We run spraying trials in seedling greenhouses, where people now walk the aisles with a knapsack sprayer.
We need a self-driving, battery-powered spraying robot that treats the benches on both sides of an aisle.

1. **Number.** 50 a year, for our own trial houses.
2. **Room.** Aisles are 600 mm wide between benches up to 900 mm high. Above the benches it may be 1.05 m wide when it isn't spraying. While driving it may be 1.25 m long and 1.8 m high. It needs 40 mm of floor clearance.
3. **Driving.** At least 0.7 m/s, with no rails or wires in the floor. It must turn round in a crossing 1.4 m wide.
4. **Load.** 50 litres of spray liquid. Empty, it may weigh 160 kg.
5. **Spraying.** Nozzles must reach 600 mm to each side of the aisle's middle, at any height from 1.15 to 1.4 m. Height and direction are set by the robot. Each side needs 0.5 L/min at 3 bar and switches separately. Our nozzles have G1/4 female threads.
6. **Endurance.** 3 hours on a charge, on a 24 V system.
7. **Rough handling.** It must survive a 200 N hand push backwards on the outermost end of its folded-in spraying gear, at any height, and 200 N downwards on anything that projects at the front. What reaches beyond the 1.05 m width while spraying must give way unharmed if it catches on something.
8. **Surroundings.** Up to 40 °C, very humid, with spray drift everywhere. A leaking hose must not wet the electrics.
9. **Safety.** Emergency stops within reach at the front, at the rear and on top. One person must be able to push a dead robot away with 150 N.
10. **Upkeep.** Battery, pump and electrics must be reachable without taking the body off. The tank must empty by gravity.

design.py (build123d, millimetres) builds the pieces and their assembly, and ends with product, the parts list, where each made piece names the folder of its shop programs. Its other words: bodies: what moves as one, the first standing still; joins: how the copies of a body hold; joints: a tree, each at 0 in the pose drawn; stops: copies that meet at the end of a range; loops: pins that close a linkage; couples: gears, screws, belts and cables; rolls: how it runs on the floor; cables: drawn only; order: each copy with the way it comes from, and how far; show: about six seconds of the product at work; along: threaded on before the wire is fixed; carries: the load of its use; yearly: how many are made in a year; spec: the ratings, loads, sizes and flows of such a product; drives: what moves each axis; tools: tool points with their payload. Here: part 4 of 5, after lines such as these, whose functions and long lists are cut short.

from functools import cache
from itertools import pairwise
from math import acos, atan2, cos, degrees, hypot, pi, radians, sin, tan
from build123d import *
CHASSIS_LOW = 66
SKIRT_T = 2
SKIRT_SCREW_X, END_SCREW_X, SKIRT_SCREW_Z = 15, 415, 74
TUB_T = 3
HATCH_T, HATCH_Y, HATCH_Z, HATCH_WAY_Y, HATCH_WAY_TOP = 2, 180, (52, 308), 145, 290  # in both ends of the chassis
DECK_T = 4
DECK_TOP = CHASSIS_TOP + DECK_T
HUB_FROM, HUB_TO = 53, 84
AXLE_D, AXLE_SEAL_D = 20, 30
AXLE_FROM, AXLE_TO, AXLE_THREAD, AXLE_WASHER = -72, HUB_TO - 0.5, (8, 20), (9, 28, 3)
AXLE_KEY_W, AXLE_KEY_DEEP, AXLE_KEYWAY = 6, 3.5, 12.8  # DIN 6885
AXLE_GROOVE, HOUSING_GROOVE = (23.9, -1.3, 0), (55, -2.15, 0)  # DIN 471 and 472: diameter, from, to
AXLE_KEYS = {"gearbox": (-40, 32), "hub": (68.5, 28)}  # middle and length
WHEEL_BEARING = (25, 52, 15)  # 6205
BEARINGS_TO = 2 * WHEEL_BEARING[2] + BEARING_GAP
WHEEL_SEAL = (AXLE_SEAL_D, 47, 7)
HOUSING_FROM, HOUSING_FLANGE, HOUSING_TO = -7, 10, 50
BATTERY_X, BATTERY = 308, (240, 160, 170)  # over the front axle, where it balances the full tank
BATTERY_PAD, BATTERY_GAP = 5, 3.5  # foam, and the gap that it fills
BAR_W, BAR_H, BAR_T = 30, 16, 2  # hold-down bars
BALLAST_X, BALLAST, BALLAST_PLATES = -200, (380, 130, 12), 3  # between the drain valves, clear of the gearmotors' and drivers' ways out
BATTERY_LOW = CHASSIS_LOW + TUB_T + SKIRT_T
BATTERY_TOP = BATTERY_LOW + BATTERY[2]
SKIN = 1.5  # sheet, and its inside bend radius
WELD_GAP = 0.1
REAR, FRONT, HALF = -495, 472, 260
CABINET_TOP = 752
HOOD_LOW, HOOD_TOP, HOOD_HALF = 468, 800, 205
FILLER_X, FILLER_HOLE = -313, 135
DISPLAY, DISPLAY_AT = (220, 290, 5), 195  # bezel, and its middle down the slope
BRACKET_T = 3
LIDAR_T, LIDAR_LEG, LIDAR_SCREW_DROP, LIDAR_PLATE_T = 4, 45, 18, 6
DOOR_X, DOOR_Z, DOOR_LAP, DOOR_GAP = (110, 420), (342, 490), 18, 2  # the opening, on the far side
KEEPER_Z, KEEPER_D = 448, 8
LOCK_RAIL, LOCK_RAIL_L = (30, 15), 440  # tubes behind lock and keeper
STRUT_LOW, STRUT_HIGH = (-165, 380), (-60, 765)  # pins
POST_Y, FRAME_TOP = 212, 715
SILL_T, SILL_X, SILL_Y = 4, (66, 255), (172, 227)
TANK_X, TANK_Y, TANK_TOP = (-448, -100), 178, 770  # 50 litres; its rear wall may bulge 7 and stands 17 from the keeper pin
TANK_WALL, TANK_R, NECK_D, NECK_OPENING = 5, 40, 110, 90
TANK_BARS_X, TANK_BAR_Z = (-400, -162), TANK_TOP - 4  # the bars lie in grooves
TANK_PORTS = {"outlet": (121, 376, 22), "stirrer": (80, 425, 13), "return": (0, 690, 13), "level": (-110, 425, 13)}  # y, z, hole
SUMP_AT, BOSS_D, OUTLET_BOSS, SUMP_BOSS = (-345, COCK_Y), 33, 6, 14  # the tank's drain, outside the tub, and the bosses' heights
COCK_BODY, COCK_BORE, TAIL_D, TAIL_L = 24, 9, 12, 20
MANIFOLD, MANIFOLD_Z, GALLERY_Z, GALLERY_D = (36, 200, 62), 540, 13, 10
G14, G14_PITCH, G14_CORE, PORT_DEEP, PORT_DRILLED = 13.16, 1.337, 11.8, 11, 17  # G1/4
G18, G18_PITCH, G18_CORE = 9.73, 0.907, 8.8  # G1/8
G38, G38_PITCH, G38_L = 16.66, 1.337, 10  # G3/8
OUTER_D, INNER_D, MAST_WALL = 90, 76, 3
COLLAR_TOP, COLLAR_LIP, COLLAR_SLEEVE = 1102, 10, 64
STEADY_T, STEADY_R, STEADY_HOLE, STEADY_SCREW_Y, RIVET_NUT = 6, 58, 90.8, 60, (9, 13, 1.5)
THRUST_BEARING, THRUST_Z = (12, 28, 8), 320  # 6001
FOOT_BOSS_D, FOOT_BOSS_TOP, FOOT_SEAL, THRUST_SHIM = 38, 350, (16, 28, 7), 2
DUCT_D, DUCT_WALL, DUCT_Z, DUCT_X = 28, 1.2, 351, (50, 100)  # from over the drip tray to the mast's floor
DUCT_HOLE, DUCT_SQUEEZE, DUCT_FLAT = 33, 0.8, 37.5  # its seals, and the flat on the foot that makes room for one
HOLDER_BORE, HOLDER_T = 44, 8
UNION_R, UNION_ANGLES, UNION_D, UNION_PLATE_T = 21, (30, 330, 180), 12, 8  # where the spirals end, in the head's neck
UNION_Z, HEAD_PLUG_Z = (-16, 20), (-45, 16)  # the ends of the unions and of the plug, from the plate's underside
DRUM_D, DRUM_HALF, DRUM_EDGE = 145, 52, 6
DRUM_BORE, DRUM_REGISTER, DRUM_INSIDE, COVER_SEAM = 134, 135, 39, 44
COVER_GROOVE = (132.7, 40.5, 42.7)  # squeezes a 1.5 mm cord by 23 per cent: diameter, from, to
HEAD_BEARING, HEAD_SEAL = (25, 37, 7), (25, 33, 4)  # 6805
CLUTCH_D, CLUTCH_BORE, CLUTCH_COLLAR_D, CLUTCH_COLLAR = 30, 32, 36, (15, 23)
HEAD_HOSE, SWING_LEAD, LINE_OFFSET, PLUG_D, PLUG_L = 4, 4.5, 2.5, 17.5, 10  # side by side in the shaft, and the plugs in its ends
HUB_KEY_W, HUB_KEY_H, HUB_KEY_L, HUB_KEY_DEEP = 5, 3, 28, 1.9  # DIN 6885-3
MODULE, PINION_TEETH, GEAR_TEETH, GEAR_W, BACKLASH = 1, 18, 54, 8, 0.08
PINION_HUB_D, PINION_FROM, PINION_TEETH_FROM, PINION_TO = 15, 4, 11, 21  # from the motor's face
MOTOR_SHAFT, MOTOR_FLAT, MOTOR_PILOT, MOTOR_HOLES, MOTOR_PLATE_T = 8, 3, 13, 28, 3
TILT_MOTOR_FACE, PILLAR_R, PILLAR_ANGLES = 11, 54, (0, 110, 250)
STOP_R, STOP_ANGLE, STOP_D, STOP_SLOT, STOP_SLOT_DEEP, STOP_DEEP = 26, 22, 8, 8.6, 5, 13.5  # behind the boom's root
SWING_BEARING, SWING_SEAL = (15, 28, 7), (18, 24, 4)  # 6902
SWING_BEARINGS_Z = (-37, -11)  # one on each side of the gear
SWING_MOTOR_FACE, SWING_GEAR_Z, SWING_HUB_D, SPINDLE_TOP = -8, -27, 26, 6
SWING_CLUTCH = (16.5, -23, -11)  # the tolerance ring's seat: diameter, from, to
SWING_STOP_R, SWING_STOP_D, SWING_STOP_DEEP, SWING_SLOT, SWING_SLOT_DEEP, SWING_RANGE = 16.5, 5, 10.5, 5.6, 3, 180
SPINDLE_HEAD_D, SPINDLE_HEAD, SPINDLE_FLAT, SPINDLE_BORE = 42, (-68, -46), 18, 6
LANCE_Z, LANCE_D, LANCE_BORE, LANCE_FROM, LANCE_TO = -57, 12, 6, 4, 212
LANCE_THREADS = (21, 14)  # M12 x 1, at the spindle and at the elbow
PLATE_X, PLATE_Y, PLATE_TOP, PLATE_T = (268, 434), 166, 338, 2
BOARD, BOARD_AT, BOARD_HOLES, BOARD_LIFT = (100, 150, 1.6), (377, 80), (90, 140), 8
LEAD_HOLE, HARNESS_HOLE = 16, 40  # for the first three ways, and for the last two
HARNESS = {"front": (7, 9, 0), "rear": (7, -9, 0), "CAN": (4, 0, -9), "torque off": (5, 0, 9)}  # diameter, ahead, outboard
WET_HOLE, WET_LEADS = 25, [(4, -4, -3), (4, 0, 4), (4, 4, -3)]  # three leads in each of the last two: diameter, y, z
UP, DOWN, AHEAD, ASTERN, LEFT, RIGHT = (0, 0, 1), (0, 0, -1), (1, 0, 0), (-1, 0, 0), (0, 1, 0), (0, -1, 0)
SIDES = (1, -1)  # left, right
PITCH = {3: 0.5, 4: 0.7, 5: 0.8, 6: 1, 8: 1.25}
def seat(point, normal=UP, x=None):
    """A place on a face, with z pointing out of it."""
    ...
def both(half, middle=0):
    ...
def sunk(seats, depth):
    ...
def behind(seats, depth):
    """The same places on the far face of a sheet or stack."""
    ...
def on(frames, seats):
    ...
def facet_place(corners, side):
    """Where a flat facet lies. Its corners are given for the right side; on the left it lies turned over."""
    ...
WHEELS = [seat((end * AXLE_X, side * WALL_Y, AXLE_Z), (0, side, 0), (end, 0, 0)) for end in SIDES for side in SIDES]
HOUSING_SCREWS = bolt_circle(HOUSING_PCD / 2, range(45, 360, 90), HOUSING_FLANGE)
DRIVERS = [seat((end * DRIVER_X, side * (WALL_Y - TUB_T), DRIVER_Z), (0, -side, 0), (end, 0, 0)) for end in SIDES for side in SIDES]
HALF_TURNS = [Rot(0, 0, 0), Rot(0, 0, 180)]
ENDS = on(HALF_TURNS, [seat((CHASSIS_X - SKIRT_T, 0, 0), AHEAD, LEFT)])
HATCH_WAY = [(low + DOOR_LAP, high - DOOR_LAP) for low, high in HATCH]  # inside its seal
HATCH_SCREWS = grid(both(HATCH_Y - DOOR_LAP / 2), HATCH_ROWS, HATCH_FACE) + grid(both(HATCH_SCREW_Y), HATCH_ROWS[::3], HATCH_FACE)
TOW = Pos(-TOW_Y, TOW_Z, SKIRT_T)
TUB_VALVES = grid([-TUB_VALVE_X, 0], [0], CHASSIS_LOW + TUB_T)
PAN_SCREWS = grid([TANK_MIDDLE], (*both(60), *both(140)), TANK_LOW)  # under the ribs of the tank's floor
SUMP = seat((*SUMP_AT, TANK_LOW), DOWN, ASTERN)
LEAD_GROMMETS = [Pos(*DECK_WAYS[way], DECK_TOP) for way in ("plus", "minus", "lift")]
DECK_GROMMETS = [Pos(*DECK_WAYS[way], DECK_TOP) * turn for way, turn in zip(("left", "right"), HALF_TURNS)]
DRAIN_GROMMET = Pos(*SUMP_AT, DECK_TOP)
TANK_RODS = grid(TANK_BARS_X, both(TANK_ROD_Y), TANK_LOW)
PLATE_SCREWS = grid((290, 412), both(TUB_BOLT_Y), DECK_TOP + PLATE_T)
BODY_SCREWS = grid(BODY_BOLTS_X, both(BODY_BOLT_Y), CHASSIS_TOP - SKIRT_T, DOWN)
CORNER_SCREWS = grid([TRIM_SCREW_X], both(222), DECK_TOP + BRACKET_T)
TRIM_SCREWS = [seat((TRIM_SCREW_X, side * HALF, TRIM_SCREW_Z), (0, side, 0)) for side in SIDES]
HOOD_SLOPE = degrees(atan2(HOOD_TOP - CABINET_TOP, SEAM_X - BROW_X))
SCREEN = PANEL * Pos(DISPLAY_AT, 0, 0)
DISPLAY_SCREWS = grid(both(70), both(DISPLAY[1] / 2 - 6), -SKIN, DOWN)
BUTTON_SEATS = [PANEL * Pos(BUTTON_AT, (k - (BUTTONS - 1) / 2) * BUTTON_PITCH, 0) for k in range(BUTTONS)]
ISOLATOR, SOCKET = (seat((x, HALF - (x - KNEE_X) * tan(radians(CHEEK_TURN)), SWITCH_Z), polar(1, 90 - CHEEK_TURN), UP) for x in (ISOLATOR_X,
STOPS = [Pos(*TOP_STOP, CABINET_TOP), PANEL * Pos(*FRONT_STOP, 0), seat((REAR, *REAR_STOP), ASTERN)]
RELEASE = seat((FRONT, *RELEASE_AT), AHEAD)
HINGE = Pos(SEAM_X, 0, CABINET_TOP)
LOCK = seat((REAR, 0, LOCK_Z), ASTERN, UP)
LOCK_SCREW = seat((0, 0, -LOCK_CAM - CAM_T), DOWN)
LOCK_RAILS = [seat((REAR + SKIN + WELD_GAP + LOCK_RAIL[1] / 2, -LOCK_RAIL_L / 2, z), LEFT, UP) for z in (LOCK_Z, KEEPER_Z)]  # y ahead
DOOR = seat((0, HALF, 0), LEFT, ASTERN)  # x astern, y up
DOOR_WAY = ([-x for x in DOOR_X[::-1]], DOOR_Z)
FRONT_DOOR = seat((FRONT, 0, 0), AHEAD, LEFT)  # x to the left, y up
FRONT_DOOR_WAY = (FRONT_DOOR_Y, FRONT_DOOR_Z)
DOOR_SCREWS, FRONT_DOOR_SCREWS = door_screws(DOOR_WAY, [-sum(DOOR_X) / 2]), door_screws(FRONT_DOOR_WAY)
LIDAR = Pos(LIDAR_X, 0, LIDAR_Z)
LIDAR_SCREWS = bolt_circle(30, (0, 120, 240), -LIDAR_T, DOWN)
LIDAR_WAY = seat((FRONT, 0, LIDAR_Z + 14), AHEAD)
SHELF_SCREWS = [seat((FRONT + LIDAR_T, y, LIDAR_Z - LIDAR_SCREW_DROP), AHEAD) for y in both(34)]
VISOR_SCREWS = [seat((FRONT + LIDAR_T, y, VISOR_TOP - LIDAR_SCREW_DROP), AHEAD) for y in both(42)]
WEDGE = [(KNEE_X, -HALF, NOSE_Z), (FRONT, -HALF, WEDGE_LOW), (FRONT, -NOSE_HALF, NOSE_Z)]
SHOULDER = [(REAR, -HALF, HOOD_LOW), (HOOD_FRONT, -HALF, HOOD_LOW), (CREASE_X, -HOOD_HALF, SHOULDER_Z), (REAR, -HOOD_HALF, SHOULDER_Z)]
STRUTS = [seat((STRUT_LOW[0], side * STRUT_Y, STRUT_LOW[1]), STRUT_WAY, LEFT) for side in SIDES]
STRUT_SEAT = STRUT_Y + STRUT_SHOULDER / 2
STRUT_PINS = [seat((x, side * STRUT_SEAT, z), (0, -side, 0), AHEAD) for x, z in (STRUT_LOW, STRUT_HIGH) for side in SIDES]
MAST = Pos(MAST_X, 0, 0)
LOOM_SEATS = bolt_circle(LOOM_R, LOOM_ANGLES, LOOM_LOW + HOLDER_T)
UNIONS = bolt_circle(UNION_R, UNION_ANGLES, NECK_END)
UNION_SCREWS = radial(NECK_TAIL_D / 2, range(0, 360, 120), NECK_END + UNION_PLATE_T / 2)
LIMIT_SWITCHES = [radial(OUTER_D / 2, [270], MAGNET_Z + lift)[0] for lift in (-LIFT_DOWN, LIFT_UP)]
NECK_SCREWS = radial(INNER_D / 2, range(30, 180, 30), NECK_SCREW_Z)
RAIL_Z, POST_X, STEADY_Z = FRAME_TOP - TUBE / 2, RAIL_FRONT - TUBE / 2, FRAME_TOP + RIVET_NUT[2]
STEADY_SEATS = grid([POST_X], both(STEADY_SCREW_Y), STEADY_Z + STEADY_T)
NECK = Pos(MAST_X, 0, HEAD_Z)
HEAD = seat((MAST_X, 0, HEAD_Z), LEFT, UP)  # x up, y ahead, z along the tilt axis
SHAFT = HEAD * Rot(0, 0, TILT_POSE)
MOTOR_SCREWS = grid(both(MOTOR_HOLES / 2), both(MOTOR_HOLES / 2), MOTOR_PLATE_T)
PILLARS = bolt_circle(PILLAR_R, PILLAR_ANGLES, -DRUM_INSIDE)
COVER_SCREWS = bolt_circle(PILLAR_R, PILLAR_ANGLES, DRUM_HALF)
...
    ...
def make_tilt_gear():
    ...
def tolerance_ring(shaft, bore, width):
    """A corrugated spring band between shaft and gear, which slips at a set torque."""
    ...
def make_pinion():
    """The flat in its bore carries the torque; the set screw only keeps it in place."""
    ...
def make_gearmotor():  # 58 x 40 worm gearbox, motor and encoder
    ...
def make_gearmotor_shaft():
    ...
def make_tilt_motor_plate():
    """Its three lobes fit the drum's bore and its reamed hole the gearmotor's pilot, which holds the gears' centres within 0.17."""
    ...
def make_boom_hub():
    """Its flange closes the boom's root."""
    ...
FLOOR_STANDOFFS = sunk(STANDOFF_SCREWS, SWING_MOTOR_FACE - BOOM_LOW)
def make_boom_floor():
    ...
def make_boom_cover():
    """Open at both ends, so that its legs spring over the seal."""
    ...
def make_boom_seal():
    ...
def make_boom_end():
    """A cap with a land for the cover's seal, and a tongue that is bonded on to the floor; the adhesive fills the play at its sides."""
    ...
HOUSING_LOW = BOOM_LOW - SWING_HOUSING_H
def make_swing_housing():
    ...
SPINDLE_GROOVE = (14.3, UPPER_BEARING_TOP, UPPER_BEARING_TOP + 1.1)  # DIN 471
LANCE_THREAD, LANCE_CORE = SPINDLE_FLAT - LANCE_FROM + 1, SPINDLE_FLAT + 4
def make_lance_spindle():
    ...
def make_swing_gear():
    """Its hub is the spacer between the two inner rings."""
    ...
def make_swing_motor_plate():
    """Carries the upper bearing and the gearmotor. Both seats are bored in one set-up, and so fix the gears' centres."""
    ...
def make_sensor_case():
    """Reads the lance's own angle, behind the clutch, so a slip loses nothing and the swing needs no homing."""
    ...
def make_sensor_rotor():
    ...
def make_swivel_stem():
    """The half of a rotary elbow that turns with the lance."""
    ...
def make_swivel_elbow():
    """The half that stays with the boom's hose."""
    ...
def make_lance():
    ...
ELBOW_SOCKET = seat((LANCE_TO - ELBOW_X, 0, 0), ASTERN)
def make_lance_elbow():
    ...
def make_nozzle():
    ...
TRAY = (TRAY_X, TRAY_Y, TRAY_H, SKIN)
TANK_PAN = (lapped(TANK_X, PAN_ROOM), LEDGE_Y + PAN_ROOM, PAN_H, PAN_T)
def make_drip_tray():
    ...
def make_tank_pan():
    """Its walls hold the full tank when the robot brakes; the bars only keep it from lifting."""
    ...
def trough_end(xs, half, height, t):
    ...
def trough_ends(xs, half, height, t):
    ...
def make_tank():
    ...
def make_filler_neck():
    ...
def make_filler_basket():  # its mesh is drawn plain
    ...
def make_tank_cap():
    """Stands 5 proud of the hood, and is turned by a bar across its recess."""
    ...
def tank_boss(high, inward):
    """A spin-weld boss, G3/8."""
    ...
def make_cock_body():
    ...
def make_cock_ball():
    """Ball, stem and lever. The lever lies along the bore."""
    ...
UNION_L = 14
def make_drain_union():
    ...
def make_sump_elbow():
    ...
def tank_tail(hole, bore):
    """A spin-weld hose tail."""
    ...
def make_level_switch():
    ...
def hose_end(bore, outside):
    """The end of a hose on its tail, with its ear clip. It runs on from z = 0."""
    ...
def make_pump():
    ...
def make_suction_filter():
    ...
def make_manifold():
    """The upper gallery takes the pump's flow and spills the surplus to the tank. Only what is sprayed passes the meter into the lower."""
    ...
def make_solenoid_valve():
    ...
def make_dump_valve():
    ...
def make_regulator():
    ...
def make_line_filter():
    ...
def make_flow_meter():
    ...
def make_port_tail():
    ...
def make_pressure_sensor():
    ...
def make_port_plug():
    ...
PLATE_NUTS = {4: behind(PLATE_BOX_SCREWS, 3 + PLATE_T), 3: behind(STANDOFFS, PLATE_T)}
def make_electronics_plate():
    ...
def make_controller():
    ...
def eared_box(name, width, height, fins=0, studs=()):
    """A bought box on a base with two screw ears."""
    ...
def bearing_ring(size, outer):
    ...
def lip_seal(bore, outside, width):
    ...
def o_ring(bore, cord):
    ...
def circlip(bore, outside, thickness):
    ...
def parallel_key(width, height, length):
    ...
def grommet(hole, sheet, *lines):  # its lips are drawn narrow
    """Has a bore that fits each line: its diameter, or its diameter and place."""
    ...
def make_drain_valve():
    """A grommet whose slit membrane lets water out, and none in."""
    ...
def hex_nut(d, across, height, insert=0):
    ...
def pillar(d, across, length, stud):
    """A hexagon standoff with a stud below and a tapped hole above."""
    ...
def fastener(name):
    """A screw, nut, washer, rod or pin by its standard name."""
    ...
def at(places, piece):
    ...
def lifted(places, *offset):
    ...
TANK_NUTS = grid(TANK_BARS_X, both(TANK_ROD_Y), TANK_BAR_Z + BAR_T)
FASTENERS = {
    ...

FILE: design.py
    "Steady screw": ("ISO4762 M6x25", sunk(STEADY_SEATS, -1.6)),
    "Pan screw": ("ISO7380 M5x10", PAN_SCREWS),
    "Tank rod": ("ROD M6x475", sunk(TANK_NUTS, -10)),
    "Tank rod nut": ("ISO4032 M6", TANK_RODS),
    "Tank bar nut": ("ISO4032 M6", behind(TANK_NUTS, BAR_T)),
    "Tank nut": ("ISO7040 M6", TANK_NUTS),
    "Pump screw": ("ISO4762 M5x20", on([PUMP], PUMP_SCREWS)),
    "Manifold screw": ("ISO4762 M5x40", on([BLOCK], MANIFOLD_SCREWS)),
    "Manifold nut": ("CLINCH M5", behind(on([BLOCK], MANIFOLD_SCREWS), MANIFOLD[0] + SKIN)),
    "Plate screw": ("ISO4762 M6x16", PLATE_SCREWS),
    "Deck box screw": ("ISO4762 M4x12", DECK_BOX_SCREWS),
    "Plate box nut": ("CLINCH M4", PLATE_NUTS[4]),
    "Board nut": ("CLINCH M3", PLATE_NUTS[3]),
    "Plate box screw": ("ISO4762 M4x8", PLATE_BOX_SCREWS),
    "Board screw": ("ISO7380 M3x6", sunk(STANDOFFS, -BOARD_LIFT - BOARD[2])),
    "Corner screw": ("ISO4762 M5x10", CORNER_SCREWS),
    "Body nut": ("CLINCH M6", behind(BODY_SCREWS, SKIRT_T + DECK_T + SKIN)),
    "Body screw": ("ISO4762 M6x12", BODY_SCREWS),
    "Trim nut": ("CLINCH M5", behind(TRIM_SCREWS, SKIN + BRACKET_T)),
    "Trim screw": ("ISO7380 M5x8", TRIM_SCREWS),
    "Lock screw": ("ISO7380 M4x8", [LOCK * LOCK_SCREW]),
    "Keeper pin": ("ISO2338 8x28", [seat((REAR + SKIN + WELD_GAP, 0, KEEPER_Z), AHEAD)]),
    "Display screw": ("ISO7380 M3x5", on([SCREEN], DISPLAY_SCREWS)),
    "Door nut": ("CLINCH M5", on([DOOR], behind(DOOR_SCREWS, HATCH_T + DOOR_GAP + SKIN))),
    "Door screw": ("ISO7380 M5x8", on([DOOR], DOOR_SCREWS)),
    "Front door nut": ("CLINCH M5", on([FRONT_DOOR], behind(FRONT_DOOR_SCREWS, HATCH_T + DOOR_GAP + SKIN))),
    "Front door screw": ("ISO7380 M5x8", on([FRONT_DOOR], FRONT_DOOR_SCREWS)),
    "Strut nut": ("ISO7040 M6", behind(STRUT_PINS, BRACKET_T)),
    "Bracket screw": ("ISO7380 M5x12", SHELF_SCREWS + VISOR_SCREWS),
    "Lidar screw": ("ISO7380 M4x10", on([LIDAR], LIDAR_SCREWS)),
    "Neck screw": ("ISO7380 M4x8", on([NECK], NECK_SCREWS)),
    "Gearmotor screw": ("ISO7380 M4x8", on(GEARMOTORS, MOTOR_SCREWS)),
    "Pinion screw": ("ISO4026 M4x4", on(PINIONS, sunk([PINION_SET_SCREW], PINION_HUB_D / 2 - MOTOR_FLAT - 4))),
    "Home sensor nut": ("ISO4035 M5", behind([HEAD * HOME_SENSOR], MOTOR_PLATE_T)),
    "Tilt stop": ("ISO2338 8x20", [BOOMS[1] * STOP_SEAT * Pos(0, 0, -STOP_DEEP)]),
    "Home pin": ("ISO2338 4x16", [SHAFT * HOME_PIN * Pos(0, 0, -8)]),
    "Union plate screw": ("ISO10642 M3x8", on([NECK], UNION_SCREWS)),
    "Cover screw": ("ISO10642 M4x20", on([HEAD], COVER_SCREWS)),
    "Hub screw": ("ISO7380 M5x12", on(BOOMS, HUB_SCREWS)),
    "Hub set screw": ("ISO4026 M5x8", on(BOOMS, sunk([HUB_SET_SCREW], HUB_TOP - HEAD_BEARING[0] / 2 + HUB_KEY_DEEP - HUB_KEY_H - 8))),
    "Boom screw": ("ISO7380 M3x6", on(BOOMS, BOOM_SCREWS)),
    "Swing housing screw": ("ISO7380 M3x8", on(BOOMS, on([PIVOT], SWING_SCREWS))),
    "Motor standoff": ("STANDOFF M4x22", on(BOOMS, FLOOR_STANDOFFS)),
    "Standoff screw": ("ISO4762 M4x12", on(BOOMS, STANDOFF_SCREWS)),
    "Sensor screw": ("ISO7380 M3x8", on(BOOMS, on([PIVOT], SENSOR_SCREWS))),
    "Swing stop": ("ISO2338 5x14", on(LANCES, sunk([SWING_STOP], SWING_STOP_DEEP))),
    "Lance nut": ("ISO4035 M12x1", on(LANCES, [LANCE_PORT])),
}


def standard(name):
    kind, places = FASTENERS[name]
    return at(places, fastener(kind))


WHEEL_BEARINGS = on(WHEELS, [Pos(0, 0, 0), Pos(0, 0, BEARINGS_TO - WHEEL_BEARING[2])])
THRUST_BEARINGS = [MAST * Pos(0, 0, THRUST_Z + k * THRUST_BEARING[2]) for k in range(2)]
HEAD_SIDES = [HEAD, HEAD * Rot(180, 0, 0)]
SWING_BEARINGS = on(LANCES, [Pos(0, 0, z) for z in SWING_BEARINGS_Z])
VALVES = on([BLOCK], BOTTOM_PORTS[:2])
FILTER, DUMP_VALVE, REGULATOR = on([BLOCK], TOP_PORTS)
PORT_TAIL, METER = on([BLOCK], BACK_PORTS)
COCK_ENDS = lifted(COCKS, 0, 0, COCK_BODY + TAIL_L)
SUCTION_ENDS = [COCK_ENDS[0], PUMP * PUMP_INLET * Pos(0, 0, 70), SUMP_ELBOW * ELBOW_TAIL * Pos(0, 0, TAIL_L), DRAIN_UNION * Pos(0, 0, UNION_L + TAIL_L)]
DELIVERY_ENDS = [PUMP * Pos(0, 60, 120), FILTER * Pos(0, 0, 72), REGULATOR * Pos(0, 0, 72), TANK_SEATS["stirrer"] * Pos(0, 0, 24),
                 DUMP_VALVE * Pos(0, 0, 72), TANK_SEATS["return"] * Pos(0, 0, 24), PORT_TAIL * Pos(0, 0, 27), METER * Pos(0, 0, 62)]

if __name__ == "__main__":
    assembly = Compound(children=[
        make_chassis_tub(),  # Chassis tub-1
        *at(HALF_TURNS, make_side_skirt()),  # Side skirt
        ENDS[0] * make_chassis_end(),  # Chassis end-1
        ENDS[1] * make_chassis_tail(),  # Chassis tail-1
        *at(lifted(ENDS, 0, 0, SKIRT_T), door_seal(HATCH_WAY, sunk(HATCH_SCREWS, SKIRT_T))),  # Hatch seal
        *at(lifted(ENDS, 0, 0, SKIRT_T), make_chassis_hatch()),  # Chassis hatch
        *at(ENDS, make_tow_block()),  # Tow block
        ENDS[1] * TOW * make_tow_eye(),  # Tow eye-1
        *at(HALF_TURNS, make_skirt_stay()),  # Skirt stay
        *at(on(HALF_TURNS, [Pos(x, 0, 0) for x in both(END_SCREW_X)]), make_end_stay()),  # End stay
        *at(TUB_VALVES + on(BOOMS, [BOOM_VALVE]), make_drain_valve()),  # Drain valve
        MAST * make_mast_pedestal(),  # Mast pedestal-1
        Pos(BATTERY_X, 0, CHASSIS_LOW + TUB_T) * HALF_TURNS[1] * make_battery_tray(),  # Battery tray-1
        Pos(BATTERY_X, 0, BATTERY_LOW) * make_battery(),  # Battery-1
        Pos(BATTERY_X, 0, BATTERY_TOP + BATTERY_GAP) * make_battery_bar(),  # Battery bar-1
        Pos(BATTERY_X, 0, BATTERY_TOP + BATTERY_GAP) * make_battery_pad(),  # Battery pad-1
        make_battery_stop(),  # Battery stop-1
        *at([Pos(BALLAST_X, 0, CHASSIS_LOW + TUB_T + k * BALLAST[2]) for k in range(BALLAST_PLATES)], make_ballast_plate()),  # Ballast plate
        make_deck(),  # Deck-1
        make_deck_seal(),  # Deck seal-1
        *at(DECK_GROMMETS, grommet(HARNESS_HOLE, DECK_T, *HARNESS.values())),  # Deck grommet
        *at(LEAD_GROMMETS, grommet(LEAD_HOLE, DECK_T, 8)),  # Lead grommet
        DRAIN_GROMMET * grommet(HARNESS_HOLE, DECK_T, BOSS_D),  # Drain grommet-1
        *at([Pos(p.position.X, p.position.Y, DECK_TOP) * turn for p, turn in zip(CORNER_SCREWS, HALF_TURNS)], make_corner_bracket()),  # Corner bracket

        *at(WHEELS, make_drive_gearbox()),  # Drive gearbox
        *at(WHEELS, make_drive_motor()),  # Drive motor
        *at(WHEELS, make_drive_output()),  # Drive output
        *at(DRIVERS, make_servo_driver()),  # Servo driver
        *at(WHEELS, make_bearing_housing()),  # Bearing housing
        *at(WHEEL_BEARINGS, bearing_ring(WHEEL_BEARING, True)),  # Wheel bearing outer
        *at(WHEEL_BEARINGS, bearing_ring(WHEEL_BEARING, False)),  # Wheel bearing inner
        *at(lifted(WHEELS, 0, 0, WHEEL_BEARING[2]), make_outer_spacer()),  # Outer spacer
        *at(lifted(WHEELS, 0, 0, WHEEL_BEARING[2]), make_inner_spacer()),  # Inner spacer
        *at(lifted(WHEELS, 0, 0, -2), circlip(46, HOUSING_GROOVE[0], 2)),  # Housing circlip
        *at(lifted(WHEELS, 0, 0, -1.2), circlip(AXLE_GROOVE[0], 30, 1.2)),  # Axle circlip
        *at(lifted(WHEELS, 0, 0, HOUSING_TO - WHEEL_SEAL[2]), lip_seal(*WHEEL_SEAL)),  # Wheel seal
        *at(WHEELS, make_axle()),  # Axle
        *at(lifted(WHEELS, AXLE_D / 2 - AXLE_KEY_DEEP, 0, AXLE_KEYS["gearbox"][0]), parallel_key(AXLE_KEY_W, AXLE_KEY_W, AXLE_KEYS["gearbox"][1])),  # Gearbox key
        *at(lifted(WHEELS, AXLE_D / 2 - AXLE_KEY_DEEP, 0, AXLE_KEYS["hub"][0]), parallel_key(AXLE_KEY_W, AXLE_KEY_W, AXLE_KEYS["hub"][1])),  # Wheel key
        *at(WHEELS, make_wheel_hub()),  # Wheel hub
        *at(WHEELS, make_rim()),  # Rim
        *at(WHEELS, make_tyre_band()),  # Tyre band
        *at(WHEELS, make_tyre()),  # Tyre
        *at(lifted(WHEELS, 0, 0, HUB_TO), spacer(*AXLE_WASHER)),  # Wheel washer
        *at(WHEELS, make_wheel_disc()),  # Wheel disc

        *at([Pos(0, 0, DECK_TOP + SILL_T / 2) * Rot(turn, 0, 0) for turn in (0, 180)], make_frame_sill()),  # Frame sill
        *at([Pos(POST_X, y, POST_LOW) for y in both(POST_Y)], make_frame_post()),  # Frame post
        seat((POST_X, -RAIL_L / 2, RAIL_Z), LEFT, ASTERN) * make_frame_rail(),  # Frame rail-1
        *at(BRACES, make_frame_brace()),  # Frame brace
        make_bulkhead(),  # Bulkhead-1

        make_bulkhead_seal(),  # Bulkhead seal-1
        *at([BULKHEAD_WAYS["left"], BULKHEAD_WAYS["right"]], grommet(WET_HOLE, SKIN, *WET_LEADS)),  # Bulkhead grommet
        *at([BULKHEAD_WAYS["head"], BULKHEAD_WAYS["pump"]], grommet(WET_HOLE, SKIN, 7)),  # Cable grommet
        BULKHEAD_WAYS["stop"] * grommet(WET_HOLE, SKIN, 5),  # Stop lead grommet-1
        DUCT_WAY * grommet(DUCT_HOLE, SKIN, DUCT_D - DUCT_SQUEEZE),  # Duct grommet-1
        seat((0, 0, DUCT_Z), AHEAD) * make_hose_duct(),  # Hose duct-1
        *at(sunk(STEADY_SEATS, STEADY_T + RIVET_NUT[2]), make_rivet_nut()),  # Rivet nut
        make_mast_steady(),  # Mast steady-1

        make_body_side_left(),  # Body side left-1
        make_body_side_right(),  # Body side right-1
        *at([facet_place(WEDGE, side) for side in SIDES], make_body_wedge()),  # Body wedge
        make_body_front(),  # Body front-1
        make_body_rear(),  # Body rear-1
        LOCK_RAILS[1] * make_keeper_rail(),  # Keeper rail-1
        DOOR * door_seal(DOOR_WAY, DOOR_SCREWS),  # Door seal-1
        DOOR * make_service_door(),  # Service door-1
        FRONT_DOOR * door_seal(FRONT_DOOR_WAY, FRONT_DOOR_SCREWS),  # Front door seal-1
        FRONT_DOOR * make_front_door(),  # Front door-1
        make_hood_seal(),  # Hood seal-1
        make_hood_top(),  # Hood top-1
        make_hood_side_left(),  # Hood side left-1
        make_hood_side_right(),  # Hood side right-1
        *at([facet_place(SHOULDER, side) for side in SIDES], make_hood_shoulder()),  # Hood shoulder
        *at(HOOD_LIPS, make_hood_lip()),  # Hood lip
        LOCK_RAILS[0] * make_hood_rail(),  # Hood rail-1
        HINGE * hinge_leaf(True),  # Hinge fixed leaf-1
        HINGE * Rot(0, HOOD_SLOPE, 0) * Rot(0, 0, 180) * hinge_leaf(False),  # Hinge moving leaf-1
        LOCK * make_lock_body(),  # Lock body-1
        LOCK * make_lock_plug(),  # Lock plug-1
        LOCK * make_lock_cam(),  # Lock cam-1
        *at(behind([LOCK], SKIN + WELD_GAP + LOCK_RAIL[1]), hex_nut(19, 22, 3)),  # Lock nut
        *at(STRUT_PINS[:2], make_strut_bracket()),  # Strut bracket
        *at([seat((STRUT_HIGH[0], y, STRUT_HIGH[1]), RIGHT, AHEAD) for y in (STRUT_SEAT + BRACKET_T, -STRUT_SEAT)], make_strut_lug()),  # Strut lug
        *at(STRUTS, make_strut_tube()),  # Strut tube
        *at(STRUTS, make_strut_rod()),  # Strut rod
        *at(STRUT_PINS, make_strut_pin()),  # Strut pin
        SCREEN * make_display_case(),  # Display case-1
        SCREEN * make_display_glass(),  # Display glass-1
        *at(BUTTON_SEATS, make_push_button()),  # Push button
        *at(behind(BUTTON_SEATS, SKIN), hex_nut(19, 22, 3)),  # Button nut
        *at(STOPS, make_stop_button()),  # Stop button
        ISOLATOR * make_isolator(),  # Isolator-1
        SOCKET * make_charge_socket(),  # Charge socket-1
        RELEASE * make_release_switch(),  # Release switch-1
        *at(behind([ISOLATOR, SOCKET, *STOPS, RELEASE], SKIN), hex_nut(22, 27, 4)),  # Switch nut
        make_lidar_shelf(),  # Lidar shelf-1
        make_lidar_visor(),  # Lidar visor-1
        make_lidar_plate(),  # Lidar plate-1
        LIDAR_WAY * grommet(16, SKIN, 6.4),  # Lidar grommet-1
        LIDAR * make_lidar_base(),  # Lidar base-1
        LIDAR * make_lidar_window(),  # Lidar window-1
        LIDAR * make_lidar_cap(),  # Lidar cap-1

        MAST * make_lift_motor(),  # Lift motor-1
        MAST * make_lift_output(),  # Lift output-1
        MAST * make_mast_foot(),  # Mast foot-1
        *at(THRUST_BEARINGS, bearing_ring(THRUST_BEARING, True)),  # Thrust bearing outer
        *at(THRUST_BEARINGS, bearing_ring(THRUST_BEARING, False)),  # Thrust bearing inner
        MAST * Pos(0, 0, THRUST_TOP) * circlip(23.5, FOOT_GROOVE[0], 1.2),  # Foot circlip-1
        MAST * Pos(0, 0, FOOT_BOSS_TOP - FOOT_SEAL[2]) * lip_seal(*FOOT_SEAL),  # Foot seal-1
        MAST * make_loom_holder(),  # Loom holder-1
        *at(on([MAST], sunk(LOOM_SEATS, HOLDER_T)), make_loom_tube()),  # Loom tube
        MAST * make_tip_spacer(),  # Tip spacer-1
        MAST * Pos(0, 0, NUT_SEAT) * spacer(12.1, 16, THRUST_SHIM),  # Thrust shim-1
        MAST * make_lead_screw(),  # Lead screw-1
        MAST * make_lead_nut(),  # Lead nut-1
        MAST * make_nut_carrier(),  # Nut carrier-1
        MAST * make_inner_tube(),  # Inner tube-1
        MAST * make_guide_ring(),  # Guide ring-1
        MAST * make_outer_tube(),  # Outer tube-1
        *at(on([MAST], LIMIT_SWITCHES), barrel_sensor(8, 2.7, 30)),  # Limit switch
        *at([MAST, MAST * Pos(0, 0, DECK_TOP - CABINET_TOP)], make_foot_ring()),  # Foot ring
        MAST * make_mast_collar(),  # Mast collar-1
        MAST * Pos(0, 0, COLLAR_TOP - WIPER[2]) * lip_seal(*WIPER),  # Mast wiper-1
        MAST * make_mast_key(),  # Mast key-1
        MAST * make_duct_seal(),  # Duct seal-1

        NECK * make_union_plate(),  # Union plate-1
        *at(on([NECK], UNIONS[:2]), coupling(14, UNION_Z, (6, HEAD_HOSE))),  # Hose union
        NECK * UNIONS[2] * coupling(15, HEAD_PLUG_Z, (7, 9)),  # Head plug-1
        *at(on([NECK], sunk(UNIONS, -UNION_PLATE_T)), hex_nut(UNION_D, 14, 3)),  # Union nut
        NECK * make_head_neck(),  # Head neck-1
        HEAD * make_head_drum(),  # Head drum-1
        HEAD * make_head_cover(),  # Head cover-1
        HEAD * Pos(0, 0, sum(COVER_GROOVE[1:]) / 2) * o_ring(132, 1.5),  # Cover seal-1
        *at(lifted(HEAD_SIDES, 0, 0, DRUM_INSIDE), bearing_ring(HEAD_BEARING, True)),  # Head bearing outer
        *at(lifted(HEAD_SIDES, 0, 0, DRUM_INSIDE), bearing_ring(HEAD_BEARING, False)),  # Head bearing inner
        *at(lifted(HEAD_SIDES, 0, 0, DRUM_HALF - HEAD_SEAL[2]), lip_seal(*HEAD_SEAL)),  # Head seal
        *at(on([HEAD], PILLARS), pillar(4, 7, DRUM_INSIDE + TILT_MOTOR_FACE, 6)),  # Long pillar
        *at(on([HEAD], sunk(PILLARS, -DRUM_INSIDE - TILT_MOTOR_FACE - MOTOR_PLATE_T)), pillar(4, 7, DRUM_INSIDE - TILT_MOTOR_FACE - MOTOR_PLATE_T, 8)),  # Short pillar
        HEAD * make_tilt_motor_plate(),  # Tilt motor plate-1
        *at(behind([HEAD * HOME_SENSOR], MOTOR_PLATE_T), barrel_sensor(5, 5.5, 20)),  # Home sensor
        *at(GEARMOTORS, make_gearmotor()),  # Gearmotor
        *at(PINIONS, make_gearmotor_shaft()),  # Gearmotor shaft
        *at(PINIONS, make_pinion()),  # Pinion
        SHAFT * make_cross_shaft(),  # Cross shaft-1
        SHAFT * make_fairlead(),  # Fairlead-1
        *at(SHAFT_PLUGS, make_shaft_plug()),  # Shaft plug
        HEAD * Pos(0, 0, CLUTCH_GEAR) * make_tilt_gear(),  # Tilt gear-1
        SHAFT * Pos(0, 0, CLUTCH_GEAR) * tolerance_ring(CLUTCH_D, CLUTCH_BORE, GEAR_W),  # Tilt clutch-1
        SHAFT * Pos(0, 0, SHAFT_GROOVE[1]) * circlip(SHAFT_GROOVE[0], 36, 1.5),  # Shaft circlip-1
        *at([SHAFT * Pos(HEAD_BEARING[0] / 2 - HUB_KEY_DEEP, 0, z) for z in both(HUB_KEY_Z)], parallel_key(HUB_KEY_W, HUB_KEY_H, HUB_KEY_L)),  # Hub key

        *at(BOOMS, make_boom_hub()),  # Boom hub
        *at(BOOMS, make_boom_floor()),  # Boom floor
        *at(BOOMS, make_boom_cover()),  # Boom cover
        *at(BOOMS, make_boom_end()),  # Boom end
        *at(BOOMS, make_boom_seal()),  # Boom seal
        *at(on(BOOMS, [PIVOT]), make_swing_housing()),  # Swing housing
        *at(on(BOOMS, [PIVOT * Pos(0, 0, HOUSING_LOW)]), lip_seal(*SWING_SEAL)),  # Swing seal
        *at(SWING_BEARINGS, bearing_ring(SWING_BEARING, True)),  # Swing bearing outer
        *at(SWING_BEARINGS, bearing_ring(SWING_BEARING, False)),  # Swing bearing inner
        *at(BOOMS, make_swing_motor_plate()),  # Swing motor plate
        *at(LANCES, make_lance_spindle()),  # Lance spindle
        *at(LANCES, make_swing_gear()),  # Swing gear
        *at(lifted(LANCES, 0, 0, SWING_CLUTCH[1]), tolerance_ring(SWING_BEARING[0], SWING_CLUTCH[0], 12)),  # Swing clutch
        *at(lifted(LANCES, 0, 0, SPINDLE_GROOVE[1]), circlip(SPINDLE_GROOVE[0], 19, 1)),  # Spindle circlip
        *at(on(BOOMS, [PIVOT]), make_sensor_case()),  # Angle sensor case
        *at(LANCES, make_sensor_rotor()),  # Angle sensor rotor
        *at(lifted(LANCES, 0, 0, SPINDLE_TOP), make_swivel_stem()),  # Swivel stem
        *at(SWIVELS, make_swivel_elbow()),  # Swivel elbow
        *at(on(LANCES, sunk([LANCE_PORT], SPINDLE_FLAT - LANCE_FROM)), make_lance()),  # Lance
        *at(on(LANCES, [ELBOW]), make_lance_elbow()),  # Lance elbow
        *at(on(LANCES, [ELBOW * NOZZLE]), make_nozzle()),  # Nozzle

        make_drip_tray(),  # Drip tray-1
        *at(trough_ends(*TRAY), trough_end(*TRAY)),  # Tray end
        make_tank_pan(),  # Tank pan-1
        *at(trough_ends(*TANK_PAN), trough_end(*TANK_PAN)),  # Pan end
        make_tank(),  # Tank-1
        FILLER * make_filler_neck(),  # Filler neck-1
        FILLER * make_filler_basket(),  # Filler basket-1
        Pos(FILLER_X, 0, HOOD_TOP) * make_tank_cap(),  # Tank cap-1
        *at([Pos(x, 0, TANK_BAR_Z) for x in TANK_BARS_X], make_tank_bar()),  # Tank bar
        TANK_SEATS["outlet"] * tank_boss(OUTLET_BOSS, 10),  # Tank outlet-1
        SUMP * tank_boss(SUMP_BOSS, TANK_WALL),  # Tank drain-1
        SUMP_ELBOW * make_sump_elbow(),  # Drain elbow-1
        DRAIN_UNION * make_drain_union(),  # Drain union-1
        *at(COCKS, make_cock_body()),  # Cock body
        *at(COCK_BALLS, make_cock_ball()),  # Cock ball
        *at([TANK_SEATS["stirrer"], TANK_SEATS["return"]], tank_tail(TANK_PORTS["return"][2], 8)),  # Tank return
        TANK_SEATS["level"] * make_level_switch(),  # Level switch-1
        PUMP * make_pump(),  # Pump-1
        PUMP * PUMP_INLET * make_suction_filter(),  # Suction filter-1
        BLOCK * make_manifold(),  # Manifold-1
        *at(VALVES, make_solenoid_valve()),  # Solenoid valve
        DUMP_VALVE * make_dump_valve(),  # Dump valve-1
        FILTER * make_line_filter(),  # Line filter-1
        PORT_TAIL * make_port_tail(),  # Port tail-1
        METER * make_flow_meter(),  # Flow meter-1
        REGULATOR * make_regulator(),  # Regulator-1
        BLOCK * BOTTOM_PORTS[2] * make_pressure_sensor(),  # Pressure sensor-1
        *at(on([BLOCK], END_PORTS), make_port_plug()),  # Port plug
        *at(SUCTION_ENDS, hose_end(12, 16)),  # Suction hose end
        *at(DELIVERY_ENDS, hose_end(8, 13)),  # Delivery hose end

        make_electronics_plate(),  # Electronics plate-1
        *at(STANDOFFS, pillar(3, 5.5, BOARD_LIFT, 5)),  # Board standoff
        Pos(*BOARD_AT, PLATE_TOP + BOARD_LIFT) * make_controller(),  # Controller-1
        EARS["Main fuse"][0] * eared_box("Main fuse", 28, 26, studs=both(20)),  # Main fuse-1
        EARS["Contactor"][0] * eared_box("Contactor", 48, 58, studs=both(13)),  # Contactor-1
        EARS["Fuse block"][0] * eared_box("Fuse block", 60, 32, studs=both(38)),  # Fuse block-1
        EARS["Computer"][0] * eared_box("Computer", 116, 58, fins=12),  # Computer-1
        EARS["Converter"][0] * eared_box("Converter", 38, 48, fins=4),  # Converter-1
        EARS["Inertial unit"][0] * eared_box("Inertial unit", 36, 22),  # Inertial unit-1
        EARS["Safety relay"][0] * eared_box("Safety relay", 36, 45),  # Safety relay-1

        *standard("Tub nut"),  # Tub nut
        *standard("Battery nut"),  # Battery nut
        *standard("Battery washer"),  # Battery washer
        *standard("Battery screw"),  # Battery screw
        *standard("Hatch nut"),  # Hatch nut
        *standard("Hatch screw"),  # Hatch screw
        *standard("Stay nut"),  # Stay nut
        *standard("Skirt screw"),  # Skirt screw
        *standard("Deck nut"),  # Deck nut
        *standard("Housing screw"),  # Housing screw
        *standard("Wheel screw"),  # Wheel screw
        *standard("Disc screw"),  # Disc screw
        *standard("Rim screw"),  # Rim screw
        *standard("Driver nut"),  # Driver nut
        *standard("Driver screw"),  # Driver screw
        *standard("Lift motor screw"),  # Lift motor screw
        *standard("Foot screw"),  # Foot screw
        *standard("Thrust nut"),  # Thrust nut
        *standard("Outer tube screw"),  # Outer tube screw
        *standard("Holder screw"),  # Holder screw
        *standard("Lead nut screw"),  # Lead nut screw
        *standard("Guide screw"),  # Guide screw
        *standard("Mast magnet"),  # Mast magnet
        *standard("Limit switch nut"),  # Limit switch nut
        *standard("Collar screw"),  # Collar screw
        *standard("Collar nut"),  # Collar nut
        *standard("Key screw"),  # Key screw
        *standard("Sill screw"),  # Sill screw
        *standard("Steady washer"),  # Steady washer
        *standard("Steady screw"),  # Steady screw
        *standard("Pan screw"),  # Pan screw
        *standard("Tank rod"),  # Tank rod
        *standard("Tank rod nut"),  # Tank rod nut
        *standard("Tank bar nut"),  # Tank bar nut
        *standard("Tank nut"),  # Tank nut
        *standard("Pump screw"),  # Pump screw
        *standard("Manifold screw"),  # Manifold screw
        *standard("Manifold nut"),  # Manifold nut
        *standard("Plate screw"),  # Plate screw
        *standard("Deck box screw"),  # Deck box screw
        *standard("Plate box nut"),  # Plate box nut
        *standard("Board nut"),  # Board nut
        *standard("Plate box screw"),  # Plate box screw
        *standard("Board screw"),  # Board screw
        *standard("Corner screw"),  # Corner screw
        *standard("Body nut"),  # Body nut
        *standard("Body screw"),  # Body screw
        *standard("Trim nut"),  # Trim nut
        *standard("Trim screw"),  # Trim screw
        *standard("Lock screw"),  # Lock screw
        *standard("Keeper pin"),  # Keeper pin
        *standard("Display screw"),  # Display screw
        *standard("Door nut"),  # Door nut
        *standard("Door screw"),  # Door screw
        *standard("Front door nut"),  # Front door nut
        *standard("Front door screw"),  # Front door screw
        *standard("Strut nut"),  # Strut nut
        *standard("Bracket screw"),  # Bracket screw
        *standard("Lidar screw"),  # Lidar screw
        *standard("Neck screw"),  # Neck screw
        *standard("Gearmotor screw"),  # Gearmotor screw
        *standard("Pinion screw"),  # Pinion screw
        *standard("Home sensor nut"),  # Home sensor nut
        *standard("Tilt stop"),  # Tilt stop
        *standard("Home pin"),  # Home pin
        *standard("Union plate screw"),  # Union plate screw
        *standard("Cover screw"),  # Cover screw
        *standard("Hub screw"),  # Hub screw
        *standard("Hub set screw"),  # Hub set screw
        *standard("Boom screw"),  # Boom screw
        *standard("Swing housing screw"),  # Swing housing screw
        *standard("Motor standoff"),  # Motor standoff
        *standard("Standoff screw"),  # Standoff screw
        *standard("Sensor screw"),  # Sensor screw
        *standard("Swing stop"),  # Swing stop
        *standard("Lance nut"),  # Lance nut
    ])


# ================================================================ pieces

TEAL, BLACK, WHITE, GREY = "#24505f paint", "#17171a paint", "#e6dfdd paint", "grey paint"
S235, DC01, C45, STAINLESS = "mild steel S235", "steel DC01", "steel C45", "stainless steel 304"
ALU, ALU_TUBE, ALU_SHEET, ACETAL = "aluminium 6061-T6", "aluminium 6063-T6", "aluminium 5052-H32", "acetal (POM)"


def xyz(point):
    return [round(v, 4) for v in (point.position if isinstance(point, Location) else Vector(point))]


def normal(place, length=1):
    return xyz(Plane(place).z_dir * length)


def male(d, pitch, z0, z1, place=Location()):
    return [{"male": True, "d": d, "pitch": pitch, "from": xyz(place * Pos(0, 0, z0)), "to": xyz(place * Pos(0, 0, z1))}]


def female(seats, d, depth, pitch=None):
    return [{"male": False, "d": d, "pitch": pitch or PITCH[d], "from": xyz(place), "to": xyz(place * Pos(0, 0, -depth))} for place in seats]


def made(material, finish, *names, **more):
    return {name: {"folder": name.lower().replace(" ", "_"), "material": material, "finish": finish, **more} for name in names}


def bought(what, material, finish, grams, threads=None, **more):
    return {"bought": what, "material": material, "finish": finish, "grams": grams, **({"threads": threads} if threads else {}), **more}


def panel_nut(d, grams=4):
    return bought(f"panel nut M{d} x 1", "brass", "nickel", grams, female([Pos(0, 0, 3)], d, 3, 1))


def rubber(what, grams):
    return bought(what, "rubber EPDM", "black rubber", grams, flexible=True)


GEARMOTOR = "self-locking worm gear motor 24 V 20 W, 200:1, 10 rpm, 5 N m, 58 x 40, D shaft 8 mm, with multi-turn position sensor 0 to 5 V"
DRIVE = "brushless servo gear motor 24 V 200 W 3000 rpm, 1024-line encoder, spring brake with hand release, right-angle gearbox 50:1, hollow shaft 20"
LIFT_DRIVE = "worm gear motor 24 V 60 W, 20:1, 150 rpm, 2 N m, hollow D output, Hall encoder"
LEAD_SCREW = "lead screw Tr16 x 4, whirled, with seal land, machined end and flanged bronze nut"
STRUT = "gas spring with eyes 8/18, stroke 200, length 485, 200 N"
TYRE_UNIT = "press-on band tyre 254 x 68, cellular rubber with a block tread on a steel band"
LIDAR_UNIT = "lidar, 16 channels, 360 degrees, Ethernet, 12 V 9 W"
DISPLAY_UNIT = "panel display 12.1 inch, IP65, 12 V 10 W"
HINGE_UNIT = "piano hinge 40 x 480, weld-on"
LOCK_UNIT = "lockable T-handle, half turn, 19 mm barrel, square drive 6"
ANGLE_SENSOR = "contactless through-shaft angle sensor, absolute, 360 degrees, 5 V, D bore 15"
SWIVEL = "rotary push-in elbow on ball bearings, G1/8, 4 mm tube, 10 bar, FKM"
COCK = "mini ball cock G3/8 to 12 mm tail, bore 9, PTFE seats"
G14_MALE, G38_MALE = male(G14, G14_PITCH, 0, -9), male(G38, G38_PITCH, 0, -G38_L)

PIECES = {
    **made(S235, BLACK, "Chassis tub", "Side skirt", "Chassis end", "Chassis tail", "Skirt stay", "End stay", "Tow block",
           "Mast pedestal", "Ballast plate",
           "Battery tray", "Battery bar"),
    **made(S235, GREY, "Frame sill", "Frame post", "Frame rail", "Frame brace"),
    **made(S235, "zinc steel", "Battery stop", "Corner bracket", "Electronics plate"),
    **made(S235, TEAL, "Strut bracket", "Strut lug", "Hood rail", "Keeper rail"),
    **made(DC01, GREY, "Bulkhead"),
    **made(DC01, TEAL, "Body side left", "Body side right", "Body wedge", "Body front", "Body rear", "Hood top", "Hood side left", "Hood side right",
           "Hood shoulder", "Hood lip"),
    **made(STAINLESS, "stainless steel", "Drip tray", "Tray end", "Tank bar", "Lock cam", "Loom tube", "Hose duct"),
    **made(STAINLESS, "stainless steel", "Lance",
           threads=male(LANCE_D, 1, 0, LANCE_THREADS[0]) + male(LANCE_D, 1, LANCE_TO - LANCE_FROM, LANCE_TO - LANCE_FROM - LANCE_THREADS[1])),
    **made(STAINLESS, "stainless steel", "Lance spindle", threads=female([LANCE_PORT], LANCE_D, LANCE_THREAD, 1)),
    **made(C45, "nickel", "Axle", "Wheel hub", "Cross shaft"),
    **made("brass C360", "brass", "Mast key"),
    **made(C45, "blackened steel", "Inner spacer", "Outer spacer"),
    **made("alloy steel 42CrMo4", "blackened steel", "Tilt gear", "Swing gear", "Pinion"),
    **made(ALU, "aluminium", "Bearing housing", "Mast foot", "Loom holder", "Nut carrier", "Boom hub", "Swing housing", "Swing motor plate"),
    **made(ALU, BLACK, "Rim"),
    **made(ALU, TEAL, "Boom end"),
    **made(ALU, WHITE, "Head drum", "Head cover", "Head neck"),
    **made(ALU_TUBE, WHITE, "Outer tube", threads=female(LIMIT_SWITCHES, 8, MAST_WALL, 1)),
    **made(ALU_TUBE, WHITE, "Inner tube"),
    **made(ALU_SHEET, BLACK, "Deck", "Chassis hatch", "Tank pan", "Pan end", "Wheel disc", "Lidar shelf"),
    **made(ALU_SHEET, TEAL, "Service door", "Front door", "Boom cover"),
    **made(ALU_SHEET, "aluminium", "Lidar visor", "Lidar plate", "Mast steady", "Boom floor", "Tilt motor plate", "Union plate"),
    **made(ACETAL, "black plastic", "Mast collar", "Guide ring", "Tip spacer", "Manifold"),
    **made("PA12", "grey plastic", "Fairlead"),
    **made("HDPE", "white plastic", "Tank"),
    **made("FR4", "green", "Controller"),

    **{name: {"bought": kind, "finish": {"Collar screw": "blackened steel", "Mast magnet": "nickel"}.get(name, "stainless steel")}
       for name, (kind, _) in FASTENERS.items()},
    **{f"{name} bearing {ring}": {"bought": f"BEARING {number}"}
       for name, number in (("Wheel", 6205), ("Thrust", 6001), ("Head", 6805), ("Swing", 6902)) for ring in ("outer", "inner")},
    "Battery": bought("LiFePO4 battery pack 25.6 V 40 Ah, 100 A, 200 A for 10 s, with BMS protection, thermistor, handle and power plug", "ABS",
                      "#20407a plastic", 9000),
    "Battery pad": bought("self-adhesive foam strip 20 x 5", "foam", "black rubber", 2),
    "Drive gearbox": bought(DRIVE, "aluminium", "aluminium", 1500, female(sunk(HOUSING_SCREWS, HOUSING_FLANGE + TUB_T), 6, 14)),
    "Drive motor": bought(DRIVE, "steel", "black paint", 1350),
    "Drive output": bought(DRIVE, "steel", "steel", 200),
    "Servo driver": bought("servo driver 24 V 15 A, 30 A peak, CANopen, with safe torque off, brake output and brake release input", "aluminium",
                           "black paint", 350),
    "Tyre": bought(TYRE_UNIT, "rubber NR", "#2c2a29 rubber", 1240),
    "Tyre band": bought(TYRE_UNIT, "steel", "black paint", 660),
    "Housing circlip": bought("bore circlip DIN 472 52 x 2", "spring steel", "blackened steel", 8, flexible=True),
    "Axle circlip": bought("shaft circlip DIN 471 25 x 1.2", "spring steel", "blackened steel", 2, flexible=True),
    "Foot circlip": bought("bore circlip DIN 472 28 x 1.2", "spring steel", "blackened steel", 2, flexible=True),
    "Shaft circlip": bought("shaft circlip DIN 471 30 x 1.5", "spring steel", "blackened steel", 3, flexible=True),
    "Spindle circlip": bought("shaft circlip DIN 471 15 x 1", "spring steel", "stainless steel", 0.7, flexible=True),
    "Wheel washer": bought("large washer ISO 7094 M8, 9 x 28 x 3", "stainless steel", "stainless steel", 13),
    "Cover seal": {"bought": "ORING 132x1.5"},
    "Foot ring": bought("V-ring VA-90", "rubber NBR", "black rubber", 16),
    "Door seal": bought("self-adhesive foam strip 18 x 3", "foam", "black rubber", 8),
    "Front door seal": bought("self-adhesive foam strip 18 x 3", "foam", "black rubber", 5),
    "Hatch seal": bought("self-adhesive foam strip 18 x 3", "foam", "black rubber", 9),
    "Deck seal": bought("self-adhesive foam strip 8 x 3", "foam", "black rubber", 9),
    "Boom seal": bought("self-adhesive EPDM foam strips 18 x 1.5 and 5 x 1.5", "foam", "black rubber", 4),
    "Bulkhead seal": bought("self-adhesive EPDM sponge edge profile 7.5 x 5", "foam", "black rubber", 30),
    "Wheel seal": bought("shaft seal 30 x 47 x 7", "rubber NBR", "black rubber", 12),
    "Head seal": bought("shaft seal 25 x 33 x 4", "rubber NBR", "black rubber", 3),
    "Swing seal": bought("shaft seal 18 x 24 x 4", "rubber NBR", "black rubber", 2),
    "Foot seal": bought("shaft seal 16 x 28 x 7", "rubber NBR", "black rubber", 5),
    "Mast wiper": bought("wiper ring 76 x 84 x 4", "rubber NBR", "black rubber", 5),
    "Gearbox key": bought("parallel key DIN6885 A 6 x 6 x 32", "steel", "steel", 9),
    "Wheel key": bought("parallel key DIN6885 A 6 x 6 x 28", "steel", "steel", 8),
    "Hub key": bought("low parallel key DIN6885-3 A 5 x 3 x 28", "steel", "steel", 3),
    "Deck grommet": rubber("split grommet for a 40 mm hole, sealing on cables of 7, 7, 5 and 4 mm", 11),
    "Lead grommet": rubber("rubber grommet for a 16 mm hole and an 8 mm cable, 4 mm panel", 2),
    "Drain grommet": rubber("rubber grommet for a 40 mm hole and a 33 mm pipe", 5),
    "Bulkhead grommet": rubber("grommet for a 25 mm hole, sealing on three 4 mm cables, IP65", 3),
    "Cable grommet": rubber("grommet for a 25 mm hole, sealing on a 7 mm cable, IP65", 3),
    "Stop lead grommet": rubber("grommet for a 25 mm hole, sealing on a 5 mm cable, IP65", 3),
    "Duct grommet": rubber("grommet for a 33 mm hole, sealing on a 28 mm pipe, IP65", 2),
    "Duct seal": rubber("pipe-to-tank seal for a 33 mm hole and a 28 mm pipe", 3),
    "Shaft plug": rubber("two-hole sealing insert 17.5 x 10, for a 16 mm bore", 2.5),
    "Drain valve": rubber("one-way drain grommet for a 12 mm hole, 3 mm panel", 1),
    "Lidar grommet": rubber("rubber grommet for a 16 mm hole and a 6 mm cable", 1),
    "Tow eye": bought("eye bolt DIN 580 M8, stainless", "stainless steel", "stainless steel", 55, male(8, 1.25, 0, -13)),
    "Rivet nut": bought("blind rivet nut M6, flat head, sheet 0.5-3, steel", "steel", "zinc steel", 4, female([Pos(0, 0, -6)], 6, 8)),
    "Hood seal": bought("self-adhesive soft foam strip 10 x 5", "foam", "black rubber", 12),
    "Hinge fixed leaf": bought(HINGE_UNIT, "steel", "#16303a paint", 170),
    "Hinge moving leaf": bought(HINGE_UNIT, "steel", "#16303a paint", 140),
    "Lock body": bought(LOCK_UNIT, "zinc", "chrome", 45, male(19, 1, 0, -LOCK_BARREL)),
    "Lock plug": bought(LOCK_UNIT, "zinc", "chrome", 130, female([LOCK_SCREW], 4, 10)),
    "Lock nut": panel_nut(19),
    "Strut tube": bought(STRUT, "steel", "black paint", 150),
    "Strut rod": bought(STRUT, "steel", "chrome", 105),
    "Strut pin": bought("shoulder screw ISO 7379 8 x 12, M6", "stainless steel", "stainless steel", 12, male(6, 1, 0, -11)),
    "Display case": bought(DISPLAY_UNIT, "aluminium", "#8d959b paint", 1400, female(sunk(DISPLAY_SCREWS, SKIN), 3, DISPLAY[2] - 0.3)),
    "Display glass": bought(DISPLAY_UNIT, "glass", "#b9b6b0 plastic", 160),
    "Push button": bought("stainless push button 19 mm, momentary, 2 NO, 24 V", "stainless steel", "stainless steel", 22, male(19, 1, 0, -18)),
    "Button nut": panel_nut(19),
    "Stop button": bought("emergency stop switch, latching mushroom head, 22 mm, 2 NC, 24 V 10 A, IP65", "PA6", "#c0281e plastic", 55,
                          male(22, 1, 0, -14)),
    "Isolator": bought("battery isolator switch 48 V 150 A, 22 mm", "PA6", "#c0281e plastic", 90, male(22, 1, 0, -14)),
    "Charge socket": bought("charging socket 29.2 V 15 A with cap and 20 A line fuse, 22 mm", "zinc", "nickel", 40, male(22, 1, 0, -14)),
    "Release switch": bought("key switch 22 mm, 1 NO and 1 NC, 24 V 6 A, IP65, with 5 A line fuse", "zinc", "nickel", 50, male(22, 1, 0, -14)),
    "Switch nut": panel_nut(22),
    "Lidar base": bought(LIDAR_UNIT, "aluminium", "aluminium", 300, female(sunk(LIDAR_SCREWS, LIDAR_T), 4, 9)),
    "Lidar window": bought(LIDAR_UNIT, "PC", "#12302a plastic", 400),
    "Lidar cap": bought(LIDAR_UNIT, "aluminium", "aluminium", 200),
    "Lift motor": bought(LIFT_DRIVE, "zinc", "dark grey paint", 1100),
    "Lift output": bought(LIFT_DRIVE, "steel", "steel", 60),
    "Thrust shim": bought("shim ring DIN 988 12 x 16 x 2", "steel", "steel", 1.4),
    "Lead screw": bought(LEAD_SCREW, "steel", "steel", 700, male(THRUST_BEARING[0], 1, THRUST_Z - 12, THRUST_Z)),
    "Lead nut": bought(LEAD_SCREW, "bronze", "bronze", 250),
    "Limit switch": bought("contactless magnetic limit sensor M8 x 1, 24 V, 10 mm range", "stainless steel", "stainless steel", 12,
                           male(8, 1, -2.7, 23)),
    "Home sensor": bought("inductive home sensor M5 x 0.8, 5 to 24 V", "stainless steel", "stainless steel", 4, male(5, 0.8, -5.5, 10)),
    "Long pillar": bought("hexagon standoff M4 x 50, male-female", "steel", "zinc steel", 15,
                          male(4, 0.7, 0, -6) + female([Pos(0, 0, DRUM_INSIDE + TILT_MOTOR_FACE)], 4, 10)),
    "Short pillar": bought("hexagon standoff M4 x 25, male-female", "steel", "zinc steel", 8,
                           male(4, 0.7, 0, -8) + female([Pos(0, 0, DRUM_INSIDE - TILT_MOTOR_FACE - MOTOR_PLATE_T)], 4, 10)),
    "Board standoff": bought("hexagon standoff M3 x 8, male-female", "brass", "nickel", 2,
                             male(3, 0.5, 0, -5) + female([Pos(0, 0, BOARD_LIFT)], 3, BOARD_LIFT - 1)),
    "Gearmotor": bought(GEARMOTOR, "zinc", "nickel", 400, female(sunk(MOTOR_SCREWS, MOTOR_PLATE_T), 4, 7)),
    "Gearmotor shaft": bought(GEARMOTOR, "steel", "steel", 20),
    "Tilt clutch": bought("torque-limiting tolerance ring 30 x 32 x 8, slips at 15 N m", "spring steel", "stainless steel", 2, flexible=True),
    "Swing clutch": bought("torque-limiting tolerance ring 15 x 16.5 x 12, slips at 15 N m", "spring steel", "stainless steel", 1, flexible=True),
    "Swivel stem": bought(SWIVEL, "brass", "nickel", 10, male(G18, G18_PITCH, 0, -6)),
    "Swivel elbow": bought(SWIVEL, "brass", "nickel", 18),
    "Angle sensor case": bought(ANGLE_SENSOR, "PA6", "black plastic", 12),
    "Angle sensor rotor": bought(ANGLE_SENSOR, "PA6", "grey plastic", 3),
    "Hose union": bought("push-in bulkhead union M12 x 1, 6 to 4 mm tube, 10 bar", "brass", "nickel", 18, male(UNION_D, 1, UNION_Z[1], 0)),
    "Head plug": bought("panel socket M12 x 1 with moulded leads, and its plug, 12 poles, 24 V 2 A, IP67", "PA6", "black plastic", 25,
                        male(UNION_D, 1, HEAD_PLUG_Z[1], 0)),
    "Union nut": panel_nut(UNION_D, 1.5),
    "Lance elbow": bought("spray lance elbow M12 x 1 to G1/4", "brass", "brass", 55,
                          female([ELBOW_SOCKET * Pos(0, 0, LANCE_D)], LANCE_D, LANCE_D, 1) + male(G14, G14_PITCH, 0, 9, NOZZLE)),
    "Nozzle": bought("hollow-cone spray nozzle G1/4, 0.6 L/min at 3 bar, with drip stop and drift cap", "acetal (POM)", "#0a55c8 plastic", 40,
                     female([seat((0, 0, 0), DOWN)], G14, 10, G14_PITCH)),
    "Filler neck": bought("spin-weld tank neck, 110 x 6 thread", "HDPE", "white plastic", 85, male(NECK_D, 6, HOOD_TOP - TANK_TOP, 6)),
    "Tank cap": bought("vented tank cap with recessed grip, 110 x 6 thread", "PP", "#2b6078 plastic", 130,
                       female([seat((0, 0, -22), DOWN)], NECK_D, 22, 6)),
    "Filler basket": bought("filler strainer basket 94 x 124, 18 mesh", "PP", "white plastic", 30),
    "Tank outlet": bought("spin-weld boss G3/8 with pick-up hose and strainer", "HDPE", "white plastic", 8,
                          female([Pos(0, 0, OUTLET_BOSS)], G38, G38_L, G38_PITCH)),
    "Tank drain": bought("spin-weld drain boss G3/8", "HDPE", "white plastic", 10, female([Pos(0, 0, SUMP_BOSS)], G38, G38_L, G38_PITCH)),
    "Drain elbow": bought("hose elbow G3/8 to 12 mm tail", "PP", "black plastic", 12, G38_MALE),
    "Drain union": bought("hose tail 12 mm with G3/8 socket", "brass", "nickel", 30, female([seat((0, 0, 0), DOWN)], G38, G38_L, G38_PITCH)),
    "Cock body": bought(COCK, "brass", "nickel", 70, G38_MALE),
    "Cock ball": bought(COCK, "brass", "#c0281e plastic", 20),
    "Tank return": bought("spin-weld hose tail 8 mm", "HDPE", "white plastic", 4),
    "Level switch": bought("spin-weld level sensor 24 V", "HDPE", "white plastic", 20),
    "Pump": bought("diaphragm pump 24 V 60 W, 5 L/min, 4 bar, with check valves and rubber mounts", "PP", "black plastic", 1900,
                   female([PUMP_INLET], 20.96, 12, 1.814)),
    "Suction filter": bought("twist-on suction filter G1/2, 50 mesh, 12 mm tail", "PP", "clear", 70, male(20.96, 1.814, 0, -11)),
    "Solenoid valve": bought("solenoid valve 2/2, G1/4 to 6 mm push-in, 24 V 5 W, closed at rest, FKM", "stainless steel", "black plastic", 130,
                             G14_MALE),
    "Dump valve": bought("solenoid valve 2/2, G1/4 to 8 mm tail, 24 V 5 W, closed at rest, FKM", "stainless steel", "black plastic", 130, G14_MALE),
    "Suction hose end": bought("end of hose 12 x 16, with ear clip", "rubber EPDM", "grey rubber", 6),
    "Delivery hose end": bought("end of braided hose 8 x 13, 10 bar, with ear clip", "rubber EPDM", "grey rubber", 5),
    "Line filter": bought("line filter G1/4, 80 mesh, 8 mm tail", "PP", "grey plastic", 60, G14_MALE),
    "Flow meter": bought("Hall flow sensor G1/4, 0.2 to 3 L/min, 5 V, 8 mm tail", "PP", "grey plastic", 50, G14_MALE),
    "Port tail": bought("hose tail G1/4 to 8 mm", "brass", "nickel", 25, G14_MALE),
    "Regulator": bought("pressure regulating valve G1/4, 1 to 5 bar, non-return", "brass", "brass", 160, G14_MALE),
    "Pressure sensor": bought("pressure sensor G1/4, 10 bar, 5 V", "stainless steel", "stainless steel", 60, G14_MALE),
    "Port plug": bought("screw plug G1/4 with seal", "stainless steel", "stainless steel", 24, G14_MALE),
    "Main fuse": bought("slow bolt-down fuse 100 A 32 V in its holder", "PA6", "black plastic", 70),
    "Contactor": bought("DC contactor 150 A with mirror contact, precharge module and suppressor, coil 24 V 5 W", "PA6", "black plastic", 480),
    "Fuse block": bought("blade fuse block, 150 A, 6 switched and 2 permanent ways, with negative bus", "PA6", "black plastic", 230),
    "Safety relay": bought("two-channel safety relay 24 V 2 W, 3 NO 6 A, with feedback loop and manual reset", "PA6", "#d8b010 plastic", 180),
    "Computer": bought("fanless industrial computer 12 V 30 W, CAN, Ethernet", "aluminium", "dark grey paint", 1200),
    "Converter": bought("isolated DC converter 24 V to 12 V 100 W, fused", "aluminium", "aluminium", 350),
    "Inertial unit": bought("nine-axis inertial sensor, USB 5 V", "aluminium", "#c0281e paint", 60),
}
